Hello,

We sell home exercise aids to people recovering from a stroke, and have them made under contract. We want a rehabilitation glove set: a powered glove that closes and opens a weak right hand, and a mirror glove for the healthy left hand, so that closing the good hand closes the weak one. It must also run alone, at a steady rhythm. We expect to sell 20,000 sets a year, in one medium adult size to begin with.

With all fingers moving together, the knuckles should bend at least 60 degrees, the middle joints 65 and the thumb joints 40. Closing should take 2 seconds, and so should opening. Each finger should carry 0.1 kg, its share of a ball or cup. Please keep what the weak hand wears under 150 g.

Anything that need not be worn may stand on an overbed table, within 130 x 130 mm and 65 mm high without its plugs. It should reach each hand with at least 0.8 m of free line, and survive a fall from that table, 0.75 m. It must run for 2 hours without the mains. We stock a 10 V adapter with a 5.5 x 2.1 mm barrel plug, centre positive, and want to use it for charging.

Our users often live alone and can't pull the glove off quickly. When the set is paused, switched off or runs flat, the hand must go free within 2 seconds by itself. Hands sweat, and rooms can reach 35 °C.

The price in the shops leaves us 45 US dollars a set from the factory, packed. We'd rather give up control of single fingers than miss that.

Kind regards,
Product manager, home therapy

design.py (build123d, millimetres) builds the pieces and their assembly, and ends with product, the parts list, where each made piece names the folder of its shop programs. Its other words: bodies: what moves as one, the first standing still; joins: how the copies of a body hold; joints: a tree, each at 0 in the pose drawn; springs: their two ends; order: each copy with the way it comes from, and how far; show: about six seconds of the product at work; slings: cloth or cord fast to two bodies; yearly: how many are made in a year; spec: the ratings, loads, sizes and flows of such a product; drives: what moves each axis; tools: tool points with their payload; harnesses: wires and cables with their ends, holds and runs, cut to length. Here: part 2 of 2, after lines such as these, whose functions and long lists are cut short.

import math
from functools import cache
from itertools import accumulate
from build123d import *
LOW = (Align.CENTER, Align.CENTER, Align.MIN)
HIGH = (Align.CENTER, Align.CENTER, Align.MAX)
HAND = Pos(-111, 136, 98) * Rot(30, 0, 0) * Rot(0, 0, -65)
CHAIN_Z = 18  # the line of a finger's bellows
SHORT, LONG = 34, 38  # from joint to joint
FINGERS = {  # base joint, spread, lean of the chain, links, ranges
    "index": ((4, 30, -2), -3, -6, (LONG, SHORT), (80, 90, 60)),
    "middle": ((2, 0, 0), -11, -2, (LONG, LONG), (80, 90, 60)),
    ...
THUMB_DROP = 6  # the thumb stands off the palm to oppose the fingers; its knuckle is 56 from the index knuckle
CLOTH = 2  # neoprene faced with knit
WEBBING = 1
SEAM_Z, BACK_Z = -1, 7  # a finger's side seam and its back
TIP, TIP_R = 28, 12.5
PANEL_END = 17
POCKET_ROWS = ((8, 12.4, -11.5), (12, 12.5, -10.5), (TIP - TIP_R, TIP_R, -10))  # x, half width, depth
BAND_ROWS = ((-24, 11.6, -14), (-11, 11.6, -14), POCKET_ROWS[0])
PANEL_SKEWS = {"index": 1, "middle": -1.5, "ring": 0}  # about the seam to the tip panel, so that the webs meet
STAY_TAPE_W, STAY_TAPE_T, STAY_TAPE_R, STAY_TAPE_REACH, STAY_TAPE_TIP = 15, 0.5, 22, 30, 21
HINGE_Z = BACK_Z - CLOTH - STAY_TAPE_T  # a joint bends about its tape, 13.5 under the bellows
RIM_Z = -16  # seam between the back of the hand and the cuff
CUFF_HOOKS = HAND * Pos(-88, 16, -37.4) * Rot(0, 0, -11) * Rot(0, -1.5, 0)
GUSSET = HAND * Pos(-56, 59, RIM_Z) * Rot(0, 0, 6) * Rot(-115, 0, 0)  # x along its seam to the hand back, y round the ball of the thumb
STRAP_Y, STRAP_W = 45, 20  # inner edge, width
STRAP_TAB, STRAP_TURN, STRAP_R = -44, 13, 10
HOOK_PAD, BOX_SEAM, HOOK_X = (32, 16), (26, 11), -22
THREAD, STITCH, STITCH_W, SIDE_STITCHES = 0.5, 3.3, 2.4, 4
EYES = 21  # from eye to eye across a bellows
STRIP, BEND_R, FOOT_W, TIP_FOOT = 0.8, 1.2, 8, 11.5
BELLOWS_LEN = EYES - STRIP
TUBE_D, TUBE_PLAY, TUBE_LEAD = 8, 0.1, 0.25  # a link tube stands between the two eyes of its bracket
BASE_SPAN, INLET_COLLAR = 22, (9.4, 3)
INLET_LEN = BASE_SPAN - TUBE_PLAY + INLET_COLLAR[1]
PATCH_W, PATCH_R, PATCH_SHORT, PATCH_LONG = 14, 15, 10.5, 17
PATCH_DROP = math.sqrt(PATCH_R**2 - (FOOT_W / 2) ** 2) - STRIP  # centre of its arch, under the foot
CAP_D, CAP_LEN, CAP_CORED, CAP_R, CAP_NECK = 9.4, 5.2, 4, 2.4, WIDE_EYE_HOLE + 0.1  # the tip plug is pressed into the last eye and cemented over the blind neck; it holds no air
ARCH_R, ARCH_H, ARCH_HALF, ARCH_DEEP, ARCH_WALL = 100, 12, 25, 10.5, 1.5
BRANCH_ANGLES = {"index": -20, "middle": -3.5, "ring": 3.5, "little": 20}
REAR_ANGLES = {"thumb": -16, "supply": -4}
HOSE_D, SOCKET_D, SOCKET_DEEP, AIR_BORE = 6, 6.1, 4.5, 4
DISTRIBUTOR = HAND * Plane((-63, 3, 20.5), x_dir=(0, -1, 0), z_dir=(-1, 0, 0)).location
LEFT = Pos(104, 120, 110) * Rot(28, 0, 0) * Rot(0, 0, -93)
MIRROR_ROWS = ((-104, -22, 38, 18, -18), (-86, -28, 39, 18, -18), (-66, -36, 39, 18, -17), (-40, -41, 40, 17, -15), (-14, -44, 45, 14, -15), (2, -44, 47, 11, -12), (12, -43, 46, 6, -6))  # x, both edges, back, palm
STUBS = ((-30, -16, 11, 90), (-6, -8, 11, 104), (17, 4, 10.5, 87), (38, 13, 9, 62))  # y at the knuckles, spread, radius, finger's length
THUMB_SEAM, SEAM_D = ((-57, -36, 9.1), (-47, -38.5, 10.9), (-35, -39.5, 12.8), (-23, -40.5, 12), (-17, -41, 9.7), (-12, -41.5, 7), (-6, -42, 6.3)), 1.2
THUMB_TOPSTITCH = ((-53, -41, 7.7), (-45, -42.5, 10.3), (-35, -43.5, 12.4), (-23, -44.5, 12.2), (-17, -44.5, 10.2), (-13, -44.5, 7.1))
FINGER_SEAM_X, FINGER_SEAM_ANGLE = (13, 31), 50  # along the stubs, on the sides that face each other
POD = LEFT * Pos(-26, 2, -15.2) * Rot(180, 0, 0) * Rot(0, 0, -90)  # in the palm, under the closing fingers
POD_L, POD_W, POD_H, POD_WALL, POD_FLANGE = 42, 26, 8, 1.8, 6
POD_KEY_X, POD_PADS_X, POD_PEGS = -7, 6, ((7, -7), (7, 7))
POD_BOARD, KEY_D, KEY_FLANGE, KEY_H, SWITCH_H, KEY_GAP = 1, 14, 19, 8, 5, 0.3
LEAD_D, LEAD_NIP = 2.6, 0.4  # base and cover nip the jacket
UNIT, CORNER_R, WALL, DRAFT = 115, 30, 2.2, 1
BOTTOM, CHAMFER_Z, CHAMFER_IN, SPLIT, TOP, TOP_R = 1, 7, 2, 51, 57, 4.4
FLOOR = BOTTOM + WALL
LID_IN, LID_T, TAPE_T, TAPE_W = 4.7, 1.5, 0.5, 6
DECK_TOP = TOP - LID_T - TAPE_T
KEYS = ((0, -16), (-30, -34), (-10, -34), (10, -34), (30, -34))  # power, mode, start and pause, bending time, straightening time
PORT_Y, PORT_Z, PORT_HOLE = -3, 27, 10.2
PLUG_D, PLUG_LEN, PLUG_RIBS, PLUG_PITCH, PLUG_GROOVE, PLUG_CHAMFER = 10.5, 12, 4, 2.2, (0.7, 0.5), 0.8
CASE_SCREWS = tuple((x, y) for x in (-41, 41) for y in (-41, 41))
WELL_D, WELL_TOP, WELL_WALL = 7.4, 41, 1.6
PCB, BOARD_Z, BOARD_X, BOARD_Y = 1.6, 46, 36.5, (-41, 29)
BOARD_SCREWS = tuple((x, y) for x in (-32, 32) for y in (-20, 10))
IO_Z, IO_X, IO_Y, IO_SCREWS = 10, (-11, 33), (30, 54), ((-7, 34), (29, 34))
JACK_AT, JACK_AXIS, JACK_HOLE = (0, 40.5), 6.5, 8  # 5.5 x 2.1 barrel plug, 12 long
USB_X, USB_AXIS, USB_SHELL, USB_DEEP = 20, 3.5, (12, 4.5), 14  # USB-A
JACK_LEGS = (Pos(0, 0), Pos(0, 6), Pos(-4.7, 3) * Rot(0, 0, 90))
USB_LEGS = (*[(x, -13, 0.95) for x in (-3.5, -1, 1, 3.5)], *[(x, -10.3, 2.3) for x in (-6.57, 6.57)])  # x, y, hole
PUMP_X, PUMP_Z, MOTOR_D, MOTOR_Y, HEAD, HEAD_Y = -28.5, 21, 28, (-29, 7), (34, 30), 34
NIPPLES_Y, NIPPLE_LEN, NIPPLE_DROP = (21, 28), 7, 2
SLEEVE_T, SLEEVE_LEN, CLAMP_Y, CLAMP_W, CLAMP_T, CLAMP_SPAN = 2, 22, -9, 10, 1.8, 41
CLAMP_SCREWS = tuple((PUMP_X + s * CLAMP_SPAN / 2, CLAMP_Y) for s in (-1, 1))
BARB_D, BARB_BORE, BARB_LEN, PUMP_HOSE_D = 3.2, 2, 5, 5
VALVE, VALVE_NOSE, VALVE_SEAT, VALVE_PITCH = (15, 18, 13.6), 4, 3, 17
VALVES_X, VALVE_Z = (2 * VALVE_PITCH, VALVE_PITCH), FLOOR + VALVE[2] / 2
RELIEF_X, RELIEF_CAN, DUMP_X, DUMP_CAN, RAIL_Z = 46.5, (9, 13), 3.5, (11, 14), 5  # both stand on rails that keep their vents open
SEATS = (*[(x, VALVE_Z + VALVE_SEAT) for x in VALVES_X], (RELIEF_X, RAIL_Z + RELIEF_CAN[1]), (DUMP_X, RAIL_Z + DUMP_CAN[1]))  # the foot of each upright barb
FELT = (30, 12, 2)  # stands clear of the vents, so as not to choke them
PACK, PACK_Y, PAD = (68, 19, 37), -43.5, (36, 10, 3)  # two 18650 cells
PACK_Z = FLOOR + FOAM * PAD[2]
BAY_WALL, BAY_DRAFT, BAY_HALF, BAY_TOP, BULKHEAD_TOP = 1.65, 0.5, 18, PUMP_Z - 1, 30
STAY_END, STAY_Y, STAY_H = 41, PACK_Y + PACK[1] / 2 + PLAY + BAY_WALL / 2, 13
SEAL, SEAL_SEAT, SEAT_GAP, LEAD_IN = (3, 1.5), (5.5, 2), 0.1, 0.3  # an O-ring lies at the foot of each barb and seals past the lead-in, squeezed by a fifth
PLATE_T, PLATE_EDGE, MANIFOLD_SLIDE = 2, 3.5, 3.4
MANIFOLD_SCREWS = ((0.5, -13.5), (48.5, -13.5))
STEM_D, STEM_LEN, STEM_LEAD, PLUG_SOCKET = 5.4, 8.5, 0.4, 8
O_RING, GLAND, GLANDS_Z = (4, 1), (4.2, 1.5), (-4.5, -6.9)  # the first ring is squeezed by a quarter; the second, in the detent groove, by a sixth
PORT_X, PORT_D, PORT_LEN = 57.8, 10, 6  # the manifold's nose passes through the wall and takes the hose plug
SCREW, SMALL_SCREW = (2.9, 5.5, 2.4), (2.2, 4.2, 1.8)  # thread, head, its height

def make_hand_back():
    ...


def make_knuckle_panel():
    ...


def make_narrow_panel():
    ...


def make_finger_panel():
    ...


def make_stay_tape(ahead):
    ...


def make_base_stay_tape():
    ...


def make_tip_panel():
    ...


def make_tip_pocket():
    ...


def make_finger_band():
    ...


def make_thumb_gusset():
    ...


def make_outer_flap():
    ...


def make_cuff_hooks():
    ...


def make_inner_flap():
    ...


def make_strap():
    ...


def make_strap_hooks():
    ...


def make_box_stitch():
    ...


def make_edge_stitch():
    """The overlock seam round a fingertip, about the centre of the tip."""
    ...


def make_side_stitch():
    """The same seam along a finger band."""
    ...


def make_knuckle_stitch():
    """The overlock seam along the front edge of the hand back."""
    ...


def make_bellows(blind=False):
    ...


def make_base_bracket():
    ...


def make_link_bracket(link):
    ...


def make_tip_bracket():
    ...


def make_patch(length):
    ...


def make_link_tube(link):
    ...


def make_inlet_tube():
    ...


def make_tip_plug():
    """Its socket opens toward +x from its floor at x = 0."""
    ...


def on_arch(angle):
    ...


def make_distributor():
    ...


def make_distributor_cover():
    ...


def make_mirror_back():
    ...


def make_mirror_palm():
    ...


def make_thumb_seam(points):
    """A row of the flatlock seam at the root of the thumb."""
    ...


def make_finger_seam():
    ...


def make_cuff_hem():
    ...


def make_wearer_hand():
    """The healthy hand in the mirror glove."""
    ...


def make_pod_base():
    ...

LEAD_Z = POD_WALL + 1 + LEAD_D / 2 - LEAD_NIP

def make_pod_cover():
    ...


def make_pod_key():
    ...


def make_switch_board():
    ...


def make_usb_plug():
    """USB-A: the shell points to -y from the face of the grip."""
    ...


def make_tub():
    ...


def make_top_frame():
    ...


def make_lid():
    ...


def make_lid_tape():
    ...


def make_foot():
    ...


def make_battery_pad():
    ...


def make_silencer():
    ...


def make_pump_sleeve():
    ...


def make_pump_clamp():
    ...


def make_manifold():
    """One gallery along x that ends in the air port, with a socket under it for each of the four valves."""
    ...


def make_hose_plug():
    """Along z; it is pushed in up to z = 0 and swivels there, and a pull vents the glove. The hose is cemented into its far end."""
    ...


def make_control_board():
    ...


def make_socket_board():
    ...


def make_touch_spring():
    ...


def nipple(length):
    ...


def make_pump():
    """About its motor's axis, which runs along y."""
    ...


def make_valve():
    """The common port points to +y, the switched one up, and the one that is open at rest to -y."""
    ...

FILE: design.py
def can_valve(d, height):
    """It stands on z = 0, with its vent underneath and its barb on top."""
    with BuildPart() as valve:
        Cylinder(d / 2, height, align=LOW)
        chamfer(valve.edges().filter_by(GeomType.CIRCLE), 0.5)
        Hole(BARB_BORE / 2, 2)
        with Locations((0, 0, height)):
            add(nipple(BARB_LEN))
            Cylinder(BARB_BORE / 2, BARB_LEN, align=LOW, mode=Mode.SUBTRACT)
    return valve.part


def make_relief_valve():
    return can_valve(*RELIEF_CAN)


def make_dump_valve():
    return can_valve(*DUMP_CAN)


def make_battery():
    with BuildPart() as pack:
        with BuildSketch(Plane.YZ):
            SlotOverall(PACK[2], PACK[1], rotation=90)
        extrude(amount=PACK[0] / 2, both=True)
        fillet(pack.faces().filter_by(Axis.X).edges(), 1)
    return pack.part


def make_charge_socket():
    """5.5 x 2.1 barrel socket; the centre pin's terminal is at the origin, and the plug enters from +y."""
    mouth = Plane.XZ.offset(-13.7)
    with BuildPart() as socket:
        with BuildSketch(mouth):
            Rectangle(9, 11, align=(Align.CENTER, Align.MIN))
        extrude(amount=3.5)
        with BuildSketch(mouth):
            Rectangle(9, JACK_AXIS, align=(Align.CENTER, Align.MIN))
            with Locations((0, JACK_AXIS)):
                Circle(4)
        extrude(amount=14.5)
        with BuildSketch(mouth), Locations((0, JACK_AXIS)):
            Circle(3.2)
            Circle(1, mode=Mode.SUBTRACT)
        extrude(amount=9.5, mode=Mode.SUBTRACT)
        with BuildSketch(), Locations(*JACK_LEGS):
            Rectangle(2.2, 0.5)
        extrude(amount=3, both=True)
    return socket.part


def make_mirror_socket():
    """USB-A receptacle with its mouth on y = 0."""
    with BuildPart() as socket:
        Box(USB_SHELL[0] + 1.2, USB_DEEP, USB_AXIS + 2.9, align=(Align.CENTER, Align.MAX, Align.MIN))
        with BuildSketch(Plane.XZ), Locations((0, USB_AXIS)):
            Rectangle(USB_SHELL[0] + 0.1, USB_SHELL[1])
            with Locations((0, 0.95)):
                Rectangle(11.1, 1.84, mode=Mode.SUBTRACT)
        extrude(amount=8.8, mode=Mode.SUBTRACT)
        for x, y, d in USB_LEGS:
            with Locations((x, y, 1)):
                Box(0.4, 0.6 * d, 4, align=HIGH)
    return socket.part


def make_screw(size, length):
    d, head, h = size
    with BuildPart() as screw:
        with BuildSketch(Plane.XZ):
            Polygon((0, -length), (d / 10, -length), (d / 2, 0.8 * d - length), (d / 2, 0), (head / 2, 0), (head / 2, 0.6 * h), (head / 3, h), (0, h), align=None)
        revolve(axis=Axis.Z)
        with BuildSketch(Plane.XY.offset(h)), PolarLocations(0, 2, angular_range=180):
            Rectangle(head / 2, d / 5)
        extrude(amount=-h / 2, mode=Mode.SUBTRACT)
    return screw.part


def make_o_ring(bore, cord):
    with BuildPart() as ring:
        Torus((bore + cord) / 2, cord / 2)
    return ring.part


# ================================================================ places
ALONG_X, ALONG_Y, FLIP = Rot(0, 90, 0), Rot(-90, 0, 0), Rot(180, 0, 0)
ROOTS = {f: HAND * Pos(at) * Rot(0, 0, spread) * Rot(0, THUMB_DROP * (f == "thumb"), 0) * Rot(lean, 0, 0) for f, (at, spread, lean, _, _) in FINGERS.items()}
JOINTS = {(f, k): ROOTS[f] * Pos(x, 0, 0) for f in FINGERS for k, x in enumerate(accumulate((0, *FINGERS[f][3])))}
ENDS = {f: JOINTS[f, len(FINGERS[f][3])] for f in FINGERS}
LINKS = {size: {(f, k): JOINTS[f, k] * Pos(size / 2, 0, 0) for f in FINGERS for k, link in enumerate(FINGERS[f][3]) if link == size} for size in (SHORT, LONG)}
WEBS = {f: ENDS[f] * Pos(-PANEL_END, 0, 0) * Rot(0, 0, skew) for f, skew in PANEL_SKEWS.items()}
INNER = {(f, k): joint for (f, k), joint in JOINTS.items() if k < len(FINGERS[f][3])}  # all but the end joints
UNDER_PANEL = Pos(0, 0, HINGE_Z) * Rot(0, -math.degrees(STAY_TAPE_T / LONG), 0) * Pos(0, 0, -STAY_TAPE_R - STAY_TAPE_T / 2)  # each tape starts under the one before
SIDE_SEAMS = [Pos((BAND_ROWS[0][0] + BAND_ROWS[1][0]) / 2, side * (BAND_ROWS[0][1] + 0.1), SEAM_Z - THREAD) for side in (-1, 1)]
SIDE_SEAMS += [seam * Pos(SIDE_STITCHES * STITCH, side * 0.25) * Rot(0, 0, 2.5 * side) for seam, side in zip(SIDE_SEAMS, (-1, 1))]  # and on past the end joint
STUB_SEAMS = [LEFT * Pos(0, y) * Rot(0, 0, spread) * Rot(-side * FINGER_SEAM_ANGLE, 0, 0) * Pos(0, 0, r + SEAM_D / 4) for y, spread, r, _ in STUBS for side in (-1, 1)][1:-1]
IN_CHAIN = Pos(0, 0, CHAIN_Z) * ALONG_X
BASE_SEAT = Pos(-(EYES + BASE_SPAN) / 2, 0, BACK_Z + CLOTH)
TIP_SEAT = Pos(EYES / 2, 0, BACK_Z)
INLET_X = -(EYES + STRIP) / 2 - TUBE_PLAY - INLET_LEN  # the mouth of a chain
PORT = Pos(PORT_X, PORT_Y, PORT_Z) * ALONG_X
MANIFOLD = Pos(0, PORT_Y, PORT_Z)
USB_PLUG = Pos(USB_X, IO_Y[1] + 3.2, IO_Z + PCB + USB_AXIS)
HEM_AT = LEFT * Pos(MIRROR_ROWS[0][0], (MIRROR_ROWS[0][1] + MIRROR_ROWS[0][2]) / 2, 0)
TAB = HAND * Pos(HOOK_X, STRAP_Y + STRAP_W / 2, RIM_Z + 2 * STRAP_R)

if __name__ == "__main__":
    tip_panel, tip_pocket, finger_band, edge_stitch = make_tip_panel(), make_tip_pocket(), make_finger_band(), make_edge_stitch()
    bellows, tip_bellows, tip_plug, inlet_tube = make_bellows(), make_bellows(blind=True), make_tip_plug(), make_inlet_tube()
    base_bracket, tip_bracket = make_base_bracket(), make_tip_bracket()
    short_bracket, long_bracket, short_tube, long_tube = make_link_bracket(SHORT), make_link_bracket(LONG), make_link_tube(SHORT), make_link_tube(LONG)
    patch, base_patch, cuff_hem = make_patch(PATCH_SHORT), make_patch(PATCH_LONG), make_cuff_hem()
    knuckle_panel, narrow_panel, finger_panel = make_knuckle_panel(), make_narrow_panel(), make_finger_panel()
    base_stay_tape, stay_tape, tip_stay_tape = make_base_stay_tape(), make_stay_tape(STAY_TAPE_REACH), make_stay_tape(STAY_TAPE_TIP)
    side_stitch, finger_seam = make_side_stitch(), make_finger_seam()
    foot, touch_spring, valve, valve_seal = make_foot(), make_touch_spring(), make_valve(), make_o_ring(*SEAL)
    long_screw, short_screw, o_ring, battery_pad = make_screw(SCREW, 9.5), make_screw(SMALL_SCREW, 6.5), make_o_ring(*O_RING), make_battery_pad()
    assembly = Compound(children=[
        Location() * make_tub(),  # Tub-1
        Location() * make_top_frame(),  # Top frame-1
        Pos(0, 0, DECK_TOP) * make_lid_tape(),  # Lid tape-1
        Pos(0, 0, TOP - LID_T) * make_lid(),  # Lid-1
        *[Pos(x, y, 0) * foot for x, y in CASE_SCREWS],  # Foot
        *[Pos(x, y, WELL_TOP - 2) * FLIP * long_screw for x, y in CASE_SCREWS],  # Case screw
        Pos(0, 0, BOARD_Z) * make_control_board(),  # Control board-1
        *[Pos(x, y, BOARD_Z + PCB) * touch_spring for x, y in KEYS],  # Touch spring
        *[Pos(x, y, BOARD_Z) * FLIP * short_screw for x, y in BOARD_SCREWS],  # Board screw
        Pos(0, 0, IO_Z) * make_socket_board(),  # Socket board-1
        *[Pos(x, y, IO_Z + PCB) * short_screw for x, y in IO_SCREWS],  # Board screw
        Pos(*JACK_AT, IO_Z + PCB) * make_charge_socket(),  # Charge socket-1
        Pos(USB_X, IO_Y[1], IO_Z + PCB) * make_mirror_socket(),  # Mirror socket-1
        Pos(PUMP_X, 0, PUMP_Z) * make_pump(),  # Pump-1
        Pos(PUMP_X, CLAMP_Y, PUMP_Z) * ALONG_Y * make_pump_sleeve(),  # Pump sleeve-1
        Pos(PUMP_X, CLAMP_Y, PUMP_Z) * make_pump_clamp(),  # Pump clamp-1
        *[Pos(x, y, PUMP_Z + WALL) * long_screw for x, y in CLAMP_SCREWS],  # Clamp screw
        MANIFOLD * make_manifold(),  # Manifold-1
        *[Pos(x, y, PORT_Z) * long_screw for x, y in MANIFOLD_SCREWS],  # Manifold screw
        *[Pos(x, PORT_Y, VALVE_Z) * valve for x in VALVES_X],  # Valve
        Pos(RELIEF_X, PORT_Y, RAIL_Z) * make_relief_valve(),  # Relief valve-1
        Pos(DUMP_X, PORT_Y, RAIL_Z) * make_dump_valve(),  # Dump valve-1
        *[Pos(x, PORT_Y, z + SEAL[1] / 2) * valve_seal for x, z in SEATS],  # Valve seal
        Pos(sum(VALVES_X) / 2, STAY_Y + BAY_WALL / 2, FLOOR + FELT[1] / 2) * ALONG_Y * make_silencer(),  # Silencer-1
        *[Pos(0, PACK_Y, z) * battery_pad for z in (FLOOR, PACK_Z + PACK[2])],  # Battery pad
        Pos(0, PACK_Y, PACK_Z + PACK[2] / 2) * make_battery(),  # Battery-1
        *[PORT * Pos(0, 0, z) * o_ring for z in GLANDS_Z],  # O-ring
        PORT * make_hose_plug(),  # Hose plug-1
        HAND * make_hand_back(),  # Hand back-1
        HAND * make_inner_flap(),  # Inner cuff flap-1
        CUFF_HOOKS * make_cuff_hooks(),  # Cuff hook tape-1
        HAND * make_outer_flap(),  # Outer cuff flap-1
        GUSSET * make_thumb_gusset(),  # Thumb gusset-1
        HAND * make_strap(),  # Auxiliary strap-1
        TAB * Pos(0, 0, -WEBBING) * make_strap_hooks(),  # Strap hook tape-1
        TAB * Pos(0, 0, CLOTH - THREAD / 2) * make_box_stitch(),  # Box stitch-1
        HAND * make_knuckle_stitch(),  # Knuckle stitch-1
        *[web * Pos(-LONG - PANEL_END, 0, 0) * knuckle_panel for web in WEBS.values()],  # Knuckle panel
        *[ROOTS[f] * narrow_panel for f in FINGERS if f not in WEBS],  # Narrow knuckle panel
        *[web * finger_panel for web in WEBS.values()],  # Finger panel
        *[root * base_stay_tape for root in ROOTS.values()],  # Base stay tape
        *[JOINTS[f, 1] * UNDER_PANEL * stay_tape for f in WEBS],  # Stay tape
        *[end * UNDER_PANEL * Pos((STAY_TAPE_TIP - STAY_TAPE_REACH) / 2, 0, 0) * tip_stay_tape for end in ENDS.values()],  # Tip stay tape
        *[end * tip_panel for end in ENDS.values()],  # Tip panel
        *[end * tip_pocket for end in ENDS.values()],  # Tip pocket
        *[end * finger_band for end in ENDS.values()],  # Finger band
        *[end * Pos(TIP - TIP_R, 0, SEAM_Z) * edge_stitch for end in ENDS.values()],  # Edge stitch
        *[end * seam * side_stitch for end in ENDS.values() for seam in SIDE_SEAMS],  # Side stitch
        *[joint * IN_CHAIN * bellows for joint in INNER.values()],  # Bellows
        *[end * IN_CHAIN * tip_bellows for end in ENDS.values()],  # Tip bellows
        *[end * Pos(BELLOWS_LEN / 2 + CAP_CORED, 0, CHAIN_Z) * Rot(0, 0, 180) * tip_plug for end in ENDS.values()],  # Tip plug
        *[root * BASE_SEAT * base_bracket for root in ROOTS.values()],  # Base bracket
        *[root * BASE_SEAT * Pos(0, 0, -PATCH_DROP) * base_patch for root in ROOTS.values()],  # Base patch
        *[root * Pos(INLET_X + INLET_LEN / 2, 0, CHAIN_Z) * inlet_tube for root in ROOTS.values()],  # Inlet tube
        *[link * Pos(0, 0, BACK_Z) * short_bracket for link in LINKS[SHORT].values()],  # Short bracket
        *[link * Pos(0, 0, BACK_Z) * long_bracket for link in LINKS[LONG].values()],  # Long bracket
        *[link * Pos(0, 0, CHAIN_Z) * short_tube for link in LINKS[SHORT].values()],  # Short tube
        *[link * Pos(0, 0, CHAIN_Z) * long_tube for link in LINKS[LONG].values()],  # Long tube
        *[end * TIP_SEAT * tip_bracket for end in ENDS.values()],  # Tip bracket
        *[joint * Pos((*FINGERS[f][3], SHORT)[k] / 2, 0, BACK_Z - PATCH_DROP) * patch for (f, k), joint in JOINTS.items()],  # Patch
        DISTRIBUTOR * make_distributor(),  # Distributor-1
        DISTRIBUTOR * Pos(0, 0, ARCH_DEEP) * make_distributor_cover(),  # Distributor cover-1
        LEFT * make_mirror_back(),  # Mirror glove back-1
        LEFT * make_mirror_palm(),  # Mirror glove palm-1
        LEFT * make_thumb_seam(THUMB_SEAM),  # Thumb seam-1
        LEFT * make_thumb_seam(THUMB_TOPSTITCH),  # Thumb topstitch-1
        *[seam * finger_seam for seam in STUB_SEAMS],  # Finger seam
        *[HEM_AT * Rot(turn, 0, 0) * cuff_hem for turn in (0, 180)],  # Cuff hem
        LEFT * make_wearer_hand(),  # Wearer hand-1
        POD * make_pod_base(),  # Pod base-1
        POD * Pos(0, 0, POD_WALL) * make_switch_board(),  # Switch board-1
        POD * Pos(POD_KEY_X, 0, POD_WALL + POD_BOARD) * make_pod_key(),  # Pod key-1
        POD * make_pod_cover(),  # Pod cover-1
        USB_PLUG * make_usb_plug(),  # Mirror plug-1
    ])

# ================================================================ product
def at(place, *xyz):
    return [round(v, 3) for v in (place * Pos(*xyz)).position]


def way(place, *xyz):
    return [round(v, 5) for v in ((place * Pos(*xyz)).position - place.position).normalized()]


def copies(name, count):
    return [f"{name}-{k + 1}" for k in range(count)]


def put(what, source=None, travel=30):
    return {"put": [what] if isinstance(what, str) else what, **({"from": source, "travel": travel} if source else {})}


def made(material, finish, *names, **more):
    return {name: {"folder": name.lower().replace(" ", "_"), "material": material, "finish": finish, **more} for name in names}


def bought(name, material, finish, grams, **more):
    return {"bought": name, "material": material, "finish": finish, "grams": grams, **more}


UP, DOWN = [0, 0, 1], [0, 0, -1]
ORANGE, BLACK = "#d9730f fabric", "#161616 fabric"
# N m at the joint. 80 kPa give 13 N straight and 10.7 N at the full stroke of 21 mm, at 14% strain: on an even arc 0.17 straight and 0.12 at 90 degrees.
# Against a stiff finger the chain arches: it then holds the rating to 78 degrees, and gives 0.096 at 80 and 0.074 at 90, where the payload
# asks 0.09 of a base joint and 0.052 of a middle joint. Suction gives 0.12. The empty glove is a fist at about 25 kPa.
RATED, PEAK, STROKE_SECONDS = 0.1, 0.13, 2

pieces = {
    **made("ABS", "#ece4dc plastic", "Tub"),
    **made("ABS", "black plastic", "Top frame", "Pump clamp", "Pod base", "Pod cover"),
    **made("ABS", "#48484c plastic", "Distributor", "Distributor cover"),
    **made("PC", "#0c0a0a smoked plastic", "Lid"),
    **made("foam", "black foam", "Lid tape", "Battery pad", "Pump sleeve"),
    **made("rubber", "grey rubber", "Foot"),
    **made("felt", "grey felt", "Silencer"),
    **made("FR4", "green plastic", "Control board", "Socket board", "Switch board"),
    **made("spring steel", "tin", "Touch spring"),
    **made("silicone", "grey rubber", "Pod key"),
    **made("acetal (POM)", "#cfc8ba plastic", "Manifold"),
    **made("PVC", "#cfc8ba plastic", "Hose plug"),
    **made("PVC", "black plastic", "Inlet tube", "Short tube", "Long tube", "Tip plug"),
    **made("PVC", "#141414 plastic", "Bellows", "Tip bellows", flexible=True),
    **made("stainless steel 420", "stainless steel", "Base bracket", "Short bracket", "Long bracket", "Tip bracket"),
    **made("fabric", BLACK, "Hand back", "Inner cuff flap", "Outer cuff flap", "Cuff hook tape", "Thumb gusset", "Strap hook tape", "Patch", "Base patch",
           "Mirror glove back", "Mirror glove palm", "Cuff hem"),
    **made("fabric", ORANGE, "Base stay tape", "Stay tape", "Tip stay tape"),
    **made("fabric", ORANGE, "Auxiliary strap", "Tip panel", "Tip pocket", "Finger band", "Knuckle panel", "Narrow knuckle panel", "Finger panel", flexible=True),
    "Edge stitch": bought("polyester sewing thread, tex 40", "thread", "#c8600c fabric", 0.03),
    "Side stitch": bought("polyester sewing thread, tex 35", "thread", "#c8600c fabric", 0.01),
    "Knuckle stitch": bought("black polyester sewing thread, tex 70", "thread", "#242424 fabric", 0.05),
    "Thumb seam": bought("black textured sewing thread, tex 35", "thread", "#242424 fabric", 0.03, flexible=True),
    "Thumb topstitch": bought("black polyester sewing thread, tex 35", "thread", "#242424 fabric", 0.02, flexible=True),
    "Finger seam": bought("black textured sewing thread, tex 24", "thread", "#242424 fabric", 0.01, flexible=True),
    "Box stitch": bought("polyester sewing thread, tex 70", "thread", "#b8540a fabric", 0.03),
    "Wearer hand": bought("the wearer's left hand", "skin", "#e2a48a plastic", 320, prop=True),  # no part of the product
    "Pump": bought("diaphragm air pump with brushed DC motor 7.4 V 5 W, 6 L/min, +100 / -55 kPa, with leads", "steel, PA6", "steel", 115),
    "Valve": bought("miniature 3/2 solenoid air valve 7.4 V 1.5 W, with leads", "steel, PBT", "zinc steel", 16),
    "Relief valve": bought("air relief valve 80 kPa, 3 mm barb", "acetal", "white plastic", 1.5),
    "Dump valve": bought("miniature 2/2 solenoid vent valve 7.4 V 0.5 W, normally open, orifice 1.2 mm, with leads", "steel, PBT", "zinc steel", 7),
    "Battery": bought("lithium-ion battery pack 2 x 18650, 7.4 V 2500 mAh, with protection board, thermistor and leads", "lithium cells in PVC", "blue plastic", 98),
    "Charge socket": bought("DC-005 charging jack for a 5.5 x 2.1 plug, 24 V 2.5 A", "PBT", "black plastic", 1.7),
    "Mirror socket": bought("USB-A socket, right-angle, for boards, 30 V 1.5 A", "brass, PBT", "nickel", 1.8),
    "Mirror plug": bought("USB-A plug, moulded on the mirror lead", "PVC, brass", "black plastic", 5),
    "Valve seal": {"bought": "ORING 3x1.5"},
    "O-ring": {"bought": "ORING 4x1"},
    "Case screw": {"bought": "TAPPING 2.9x9.5"},
    "Clamp screw": {"bought": "TAPPING 2.9x9.5"},
    "Manifold screw": {"bought": "TAPPING 2.9x9.5"},
    "Board screw": {"bought": "TAPPING 2.2x6.5"},
}

MIRROR_SEAMS = ["Thumb seam-1", "Thumb topstitch-1", *copies("Finger seam", len(STUB_SEAMS))]
joins = [
    ["Lid tape-1", "Top frame-1", "glue"], ["Lid-1", "Lid tape-1", "glue"], ["Battery pad-1", "Tub-1", "glue"], ["Battery-1", "Battery pad-1", "glue"],
    ["Battery pad-2", "Battery-1", "glue"], ["Pump sleeve-1", "Pump-1", "press"],
    ["O-ring-2", "Manifold-1", "snap"],  # about 12 N, against 2 N from the air
    *[[name, "Tub-1", "glue"] for name in (*copies("Foot", 4), "Silencer-1")],
    *[[name, "Control board-1", "solder"] for name in copies("Touch spring", 5)],
    ["Charge socket-1", "Socket board-1", "solder"], ["Mirror socket-1", "Socket board-1", "solder"],
    ["Mirror plug-1", "Mirror socket-1", "press"],  # held by the socket's own springs
    *[[name, "Hand back-1", "sew"] for name in ("Inner cuff flap-1", "Outer cuff flap-1", "Thumb gusset-1", "Auxiliary strap-1", "Knuckle stitch-1")],
    ["Thumb gusset-1", "Outer cuff flap-1", "sew"], *[[seam, "Mirror glove back-1", "sew"] for seam in MIRROR_SEAMS],
    # Both hook tapes also grip the loop face that they lie on, which is not listed
    ["Cuff hook tape-1", "Outer cuff flap-1", "sew"], ["Strap hook tape-1", "Auxiliary strap-1", "sew"], ["Box stitch-1", "Auxiliary strap-1", "sew"],
    ["Distributor cover-1", "Distributor-1", "weld"], ["Distributor-1", "Hand back-1", "glue"],
    ["Mirror glove back-1", "Mirror glove palm-1", "sew"], ["Cuff hem-1", "Mirror glove back-1", "sew"], ["Cuff hem-2", "Mirror glove palm-1", "sew"],
    ["Pod base-1", "Mirror glove palm-1", "sew"], ["Pod cover-1", "Pod base-1", "weld"],
]

# Each joint is one soft actuator: a bellows lengthens between two eyes, over a stay tape that bends and keeps its length.
# Under pressure its shoulders push on the eyes; under suction its necks draw the tubes and the tip plug against them.
# Tapes, brackets and patches are sewn on while the fingers lie open and flat; bands and pockets follow, by their edges; the air parts come last.
# A tube's socket is wetted with cyclohexanone, the finger is folded away, and the neck is pushed through its eye until the shoulder seats.
bodies, joints, drives, springs, slings, tools, flows = {"base": ["Tub-1"]}, [], [], [], [], [], []
sewing, anchoring, closing, chaining = [], [], [], []
for n, (finger, (_, spread, lean, links, ranges)) in enumerate(FINGERS.items(), 1):
    root = ROOTS[finger]
    ahead, above, below = way(root, 1, 0, 0), way(root, 0, 0, 1), way(root, 0, 0, -1)
    across = way(root if finger == "thumb" else HAND * Rot(0, 0, spread), 0, 1, 0)
    parent, cloth, seat, pipe = "base", "Thumb gusset-1" if finger == "thumb" else "Hand back-1", f"Base bracket-{n}", f"Inlet tube-{n}"
    seats, patches, tapes = [seat], [f"Base patch-{n}"], [cloth]
    chaining.append(put(pipe, way(root, -1, 0, 0), 26))
    joins += [[patches[0], cloth, "sew"], [seat, cloth, "glue"]]  # each foot is bonded, and also tacked to its tapes through its hole
    for k, limit in enumerate(ranges):
        place, last = JOINTS[finger, k], k == len(links)
        name = f"{finger} {'end' if last else ('base', 'middle')[k]}"
        body, cover, feed = f"{name} link", f"Patch-{list(JOINTS).index((finger, k)) + 1}", pipe
        if last:
            actuator, tape, panel, seat, pipe = (f"Tip {part}-{n}" for part in ("bellows", "stay tape", "panel", "bracket", "plug"))
            pocket, band, stitch, sides = f"Tip pocket-{n}", f"Finger band-{n}", f"Edge stitch-{n}", copies("Side stitch", n * len(SIDE_SEAMS))[-len(SIDE_SEAMS):]
            bodies[body] = [pipe, pocket, stitch]
            bodies[parent] += [band, *sides]
            joins += [[pipe, seat, "press"], [pocket, panel, "sew"], [stitch, pocket, "sew"], *[[band, other, "sew"] for other in (pocket, panel, cloth, *sides)]]
            slings.append([band, parent, body])
            closing += [put(band, below, 15), put(pocket, below, 15), *[{"put": seam, "in_place": "threaded"} for seam in ([stitch, *sides[:2]], sides[2:])]]
            chaining += [put(actuator, above), put(pipe, ahead, 10)]
            tools.append({"on": pocket, "at": at(place, TIP - TIP_R, 0, POCKET_ROWS[-1][2]), "payload_kg": 0.1})
        else:
            size, count = "Short" if links[k] == SHORT else "Long", list(LINKS[links[k]]).index((finger, k)) + 1
            actuator, tape = f"Bellows-{list(INNER).index((finger, k)) + 1}", f"{'Stay' if k else 'Base stay'} tape-{n}"
            panel = f"{'Finger' if k else 'Knuckle'} panel-{n}" if finger in WEBS else f"Narrow knuckle panel-{n - len(WEBS)}"
            seat, pipe = f"{size} bracket-{count}", f"{size} tube-{count}"
            bodies[body] = [pipe]
            chaining += [put(pipe, above), put(actuator, above)]
        sewing += [put(panel, ahead, 45), put(tape, below, 8)]
        bodies[body] += [seat, cover, panel, tape]
        bodies[parent].append(actuator)  # bellows, panel and tape each span both links
        joins += [[panel, cloth, "sew"], [tape, panel, "sew"], [tape, tapes[-1], "sew"], [cover, panel, "sew"], [seat, panel, "glue"]]
        joins.append([actuator, feed, "glue"])  # the front neck is cemented into the next link's tube, or the tip plug, in the same way
        if k:
            joins.append([patches[-1], panel, "sew"])
        slings.append([tape, parent, body])
        joints.append({"name": name, "type": "hinge", "on": parent, "moves": body, "at": at(place, 0, 0, HINGE_Z), "axis": across, "range": [0, limit], "flexes": panel})
        drives.append({"joint": name, "by": [actuator, panel], "rated": RATED, "peak": PEAK, "speed": limit / STROKE_SECONDS})
        # A bellows stretches from eye to eye like a spring, but has no preload: suction returns it
        springs.append({"copy": actuator, "from": [parent, at(place, -BELLOWS_LEN / 2, 0, CHAIN_Z)], "to": [body, at(place, BELLOWS_LEN / 2, 0, CHAIN_Z)]})
        seats.append(seat)
        patches.append(cover)
        tapes.append(tape)
        parent, cloth = body, panel
    anchoring += [put(seats, above), put(patches, above)]
    flows.append({"of": "air", "bar": 0.8, "in": at(root, INLET_X + 2, 0, CHAIN_Z), "out": at(ENDS[finger], 0, 0, CHAIN_Z), "bore": 3})

BACK, PALM = way(HAND, 0, 0, 1), way(HAND, 0, 0, -1)
VALVES = (*copies("Valve", 2), "Relief valve-1", "Dump valve-1")

order = [
    put("Tub-1"), put("Silencer-1", UP, 55),
    *[{"group": f"sealed {name}", "steps": [put(name), put(f"Valve seal-{k}", UP, 10)]} for k, name in enumerate(VALVES, 1)],
    {"group": "air block", "steps": [put("Manifold-1"), *[put(f"@sealed {name}", DOWN) for name in VALVES]]},  # leak-tested on the bench
    {"put": ["@air block"], "path": [[-MANIFOLD_SLIDE, 0, 0], [0, 0, 55]]}, put(copies("Manifold screw", 2), UP, 40),
    {"group": "sockets", "steps": [put("Socket board-1"), put(["Charge socket-1", "Mirror socket-1"], UP)]},
    put("@sockets", UP, 50), put(copies("Board screw", 6)[4:], UP, 50),
    {"group": "pump", "steps": [put("Pump-1"), put("Pump sleeve-1", [0, -1, 0], 40)]},
    put("@pump", UP, 55), put("Pump clamp-1", UP, 40), put(copies("Clamp screw", 2), UP, 40),
    put("Battery pad-1", UP, 55), put("Battery-1", UP, 55), put("Battery pad-2", UP),
    {"group": "keys", "steps": [put("Control board-1"), put(copies("Touch spring", 5), UP)]},
    {"group": "top", "steps": [put("Top frame-1"), put("@keys", DOWN), put(copies("Board screw", 4), DOWN), put("Lid tape-1", UP), put("Lid-1", UP)]},
    put("@top", UP, 45), put(copies("Case screw", 4), DOWN, 55), put(copies("Foot", 4), DOWN),
    {"group": "outer flap", "steps": [put("Outer cuff flap-1"), put("Cuff hook tape-1", BACK)]},
    {"group": "strap", "steps": [put("Auxiliary strap-1"), put("Strap hook tape-1", way(HAND, -1, 0, 0), 45), {"put": ["Box stitch-1"], "in_place": "threaded"}]},
    {"group": "distributor", "steps": [put("Distributor-1"), put("Distributor cover-1", way(DISTRIBUTOR, 0, 0, 1))]},
    {"group": "powered glove", "steps": [put("Hand back-1"), put("Inner cuff flap-1", PALM), put("@outer flap", PALM), put("Thumb gusset-1", way(GUSSET, 0, 0, 1)),
                                         put("@strap", way(HAND, 1, 0, 0), 45), *sewing, {"put": ["Knuckle stitch-1"], "in_place": "threaded"},
                                         *anchoring, *closing, *chaining, put("@distributor", BACK)]},
    put("@powered glove", UP, 60),
    {"group": "plug", "steps": [put("Hose plug-1"), *[put(name, [-1, 0, 0]) for name in copies("O-ring", 2)]]}, put("@plug", [1, 0, 0]),
    {"group": "pod", "steps": [put("Pod base-1"), *[put(name, way(POD, 0, 0, 1)) for name in ("Switch board-1", "Pod key-1", "Pod cover-1")]]},
    {"group": "mirror glove", "steps": [put("Mirror glove palm-1"), put("@pod", way(POD, 0, 0, 1)), put("Cuff hem-2", way(POD, 0, 0, 1)),
                                        put("Mirror glove back-1", way(LEFT, 0, 0, 1)), put("Cuff hem-1", way(LEFT, 0, 0, 1)), {"put": MIRROR_SEAMS, "in_place": "threaded"}]},
    put("@mirror glove", UP, 60), put("Mirror plug-1", [0, 1, 0], 20), put("Wearer hand-1", way(LEFT, -1, 0, 0), 220),
]


def grip(share):
    return {joint["name"]: round(share * joint["range"][1]) for joint in joints}


def fitting(copy, place, mouth, out):
    return {"on": copy, "by": "fitting", "at": at(place, *mouth), "out": way(place, *out)}


def hose(name, after, start, end, route, kind="black soft PVC hose, bore 3", d=HOSE_D, **holds):
    return {"name": name, "after": after, "ends": {"a": start, "b": end}, "holds": holds, "runs": [["a", *route, "b"]],
            "cables": [{"kind": kind, "d": d, "from": "a", "to": "b"}]}


def on_cuff(place, along):
    return {"by": "tape", "on": "Hand back-1", "at": at(HAND, *place), "along": way(HAND, *along)}  # hook tape on the loop face


def leads(name, start, plug, route, wires):
    return {"name": name, "after": "Battery-1", "ends": {"a": start, "b": {"board": "Control board-1", "ref": plug}}, "runs": [["a", *route, "b"]],
            "wires": [[net, f"a.{k}", f"b.{k}", size, amps] for k, (net, size, amps) in enumerate(wires, 1)]}


def own_leads(copy, place, out):
    return {"on": copy, "by": "lead", "at": place, "out": out, "row": [1, 0, 0], "pitch": 1.6}


# Rails: DC_IN, 10 V +-3% 0.5 A, from the charging jack through a 1 A fuse and the socket lead (J1) to the charger;
#        VBAT, 7.4 V 1.2 A, from the battery lead (BT1) through a 2 A fuse; +3V3, 40 mA, from the regulator.
# Pump: Q1, pump lead (J3). Bend valve, on the pump's outlet: Q2 (J4). Straighten valve, on its inlet: Q3 (J5). Dump valve: Q5 (J6).
# Mirror switch: mirror lead, USB-A socket, socket lead, input PA1. The pack's thermistor: battery lead, charger.
# Air: pump, valves, manifold, main hose, distributor, a branch to each finger, and on through its bellows and link tubes in series.
# The dump valve is shut only while its coil is fed. Pause, power off, the watchdog or a flat battery open it, and the hand is free within a second.
REAR_SEAT = ARCH_DEEP + 1  # the glove's hoses are cemented to the bottom of their sockets
harnesses = [
    leads("Pump lead", own_leads("Pump-1", [PUMP_X, MOTOR_Y[0] + 3, PUMP_Z + MOTOR_D / 2], UP), "J3", [90, [-12, -22, 39], [-9, 4, 33]],
          [("VBAT", "AWG24 red", 0.7), ("PUMP", "AWG24 black", 0.7)]),
    leads("Bend valve lead", own_leads("Valve-2", [VALVES_X[1] - 4, -22, VALVE_Z + VALVE[2] / 2], UP), "J4", [90, [8, -20, 32], [8, -3, 38], [12, 12, 27]],
          [("VBAT", "AWG26 red", 0.2), ("BEND", "AWG26 blue", 0.2)]),
    leads("Straighten valve lead", own_leads("Valve-1", [VALVES_X[0] + 4, -22, VALVE_Z + VALVE[2] / 2], UP), "J5", [90, [38, -18, 36], [32, -3, 38], [26, 12, 27]],
          [("VBAT", "AWG26 red", 0.2), ("STRAIGHTEN", "AWG26 yellow", 0.2)]),
    leads("Dump valve lead", own_leads("Dump valve-1", [DUMP_X, PORT_Y + DUMP_CAN[0] / 2, RAIL_Z + 11], [0, 1, 0]), "J6", [80, [12, 8, 22], [38, 9, 22], [38, 22, 25]],
          [("VBAT", "AWG26 red", 0.07), ("DUMP", "AWG26 grey", 0.07)]),
    leads("Battery lead", own_leads("Battery-1", [28, PACK_Y + PACK[1] / 2, 30], [0, 1, 0]), "BT1", [60, [33, -24, 26], [24, -22, 22]],
          [("CELLS", "AWG24 red", 1.2), ("GND", "AWG24 black", 1.2), ("NTC", "AWG26 white", 0.001)]),
    leads("Socket lead", {"board": "Socket board-1", "ref": "J3"}, "J1", [75, [12, 43, 36], [-5, 38, 30]],
          [("DC_IN", "AWG26 red", 0.5), ("GND", "AWG26 black", 0.5), ("MIRROR", "AWG26 green", 0.001), ("GND", "AWG26 black", 0.001)]),
    *[hose(name, "Clamp screw-2", fitting("Pump-1", Pos(PUMP_X, y, PUMP_Z), (HEAD[0] / 2 + 1, 0, -NIPPLE_DROP), (1, 0, 0)),
           fitting(valve, Pos(x, PORT_Y, VALVE_Z), (0, VALVE_NOSE + 0.5, 0), (0, 1, 0)), [length], "white silicone hose, bore 3", PUMP_HOSE_D)
      for name, y, valve, x, length in (("Delivery hose", NIPPLES_Y[0], "Valve-2", VALVES_X[1], 42), ("Suction hose", NIPPLES_Y[1], "Valve-1", VALVES_X[0], 63))],
    *[hose(f"{finger.title()} branch", "@distributor", fitting("Distributor-1", DISTRIBUTOR, (*on_arch(angle), SOCKET_DEEP), (0, 0, -1)),
           fitting(f"Inlet tube-{n}", ROOTS[finger], (INLET_X + PLUG_SOCKET, 0, CHAIN_Z), (-1, 0, 0)), [length])
      for n, ((finger, angle), length) in enumerate(zip(BRANCH_ANGLES.items(), (44, 42, 39, 31)), 1)],
    hose("Thumb branch", "@distributor", fitting("Distributor cover-1", DISTRIBUTOR, (*on_arch(REAR_ANGLES["thumb"]), REAR_SEAT), (0, 0, 1)),
         fitting("Inlet tube-5", ROOTS["thumb"], (INLET_X + PLUG_SOCKET, 0, CHAIN_Z), (-1, 0, 0)), [53, at(HAND, -98, 34, 18), "cuff", 82, at(HAND, -100, 64, -14), at(HAND, -78, 63, -21)],
         cuff=on_cuff((-109, 52.5, 5), (0, 0.65, -0.75))),
    hose("Main hose", "@plug", fitting("Distributor cover-1", DISTRIBUTOR, (*on_arch(REAR_ANGLES["supply"]), REAR_SEAT), (0, 0, 1)),
         fitting("Hose plug-1", PORT, (0, 0, PLUG_LEN - PLUG_SOCKET), (0, 0, 1)),
         [55, at(HAND, -100, 4, 18), "cuff", 960, [-175, 250, 100], [-160, 320, 45], [-120, 390, 15], [-60, 420, 3], [-5, 385, 3],
          [25, 335, 3], [60, 296, 3], [125, 257, 3], [172, 205, 3], [180, 130, 3], [155, 40, 10], [105, -1, 24]],
         cuff=on_cuff((-108, -12, 2), (0, -0.45, -0.9))),
    {"name": "Mirror lead", "after": "Switch board-1",
     "ends": {"pod": {"board": "Switch board-1", "ref": "J1", "out": way(POD, 1, 0, 0.15)},
              "plug": {"on": "Mirror socket-1", "drawn": "Mirror plug-1", "by": "USB-A", "at": at(USB_PLUG, 0, 25, 0), "out": [0, 1, 0], "after": "Mirror plug-1"}},
     "holds": {"grip": {"by": "Pod cover-1", "at": at(POD, POD_L / 2 - 0.8, 0, LEAD_Z + LEAD_NIP / 2), "along": way(POD, 1, 0, 0), "after": "Pod cover-1"}},
     "runs": [["pod", 12, "grip", 1100, [160, 172, 96], [172, 230, 65], [174, 310, 18], [176, 400, 2], [170, 450, 2], [135, 478, 2], [98, 450, 2], [92, 390, 2],
               [122, 345, 2], [156, 380, 2], [155, 430, 2], [132, 452, 2], [112, 425, 2], [106, 375, 5], [92, 330, 5], [78, 284, 8], [60, 210, 2], [32, 140, 6], "plug"]],
     "cables": [{"kind": "2x0.08 flexible PVC cable", "d": LEAD_D, "from": "pod", "to": "plug", "cores": [["MIRROR", "1", "2", "white", 0.001], ["GND", "2", "4", "black", 0.001]]}]},
]

product = {
    "name": "Pneumatic hand rehabilitation glove with mirror glove and pump unit",
    "yearly": 20000,
    "pieces": pieces, "bodies": bodies, "joins": joins, "joints": joints, "drives": drives, "springs": springs, "slings": slings, "tools": tools,
    "order": order, "harnesses": harnesses,
    # Closed all together, the thumb comes to rest on the index finger at five sixths of the ranges.
    "show": [{"light": True, "seconds": 0.4}, {"move": grip(0.55), "seconds": 1.2}, {"move": grip(0), "seconds": 1.2}, {"move": grip(0.8), "seconds": 1.7}, {"move": grip(0), "seconds": 1.7}],
    "spec": {
        "grams": 650,
        "volts": 7.4, "watts": 7, "run_hours": 2,
        "flows": flows + [{"of": "air", "bar": 0.8, "in": [x, PORT_Y, z + BARB_LEN - 1], "out": at(PORT, 0, 0, PLUG_LEN - 1), "bore": 1.5} for x, z in SEATS]
        + [{"of": "air", "bar": 0.8, "in": at(DISTRIBUTOR, *on_arch(REAR_ANGLES["supply"]), ARCH_DEEP + SOCKET_DEEP), "out": at(DISTRIBUTOR, *on_arch(a), z), "bore": 3}
           for a, z in (*[(a, 1) for a in BRANCH_ANGLES.values()], (REAR_ANGLES["thumb"], ARCH_DEEP + SOCKET_DEEP))],
    },
}
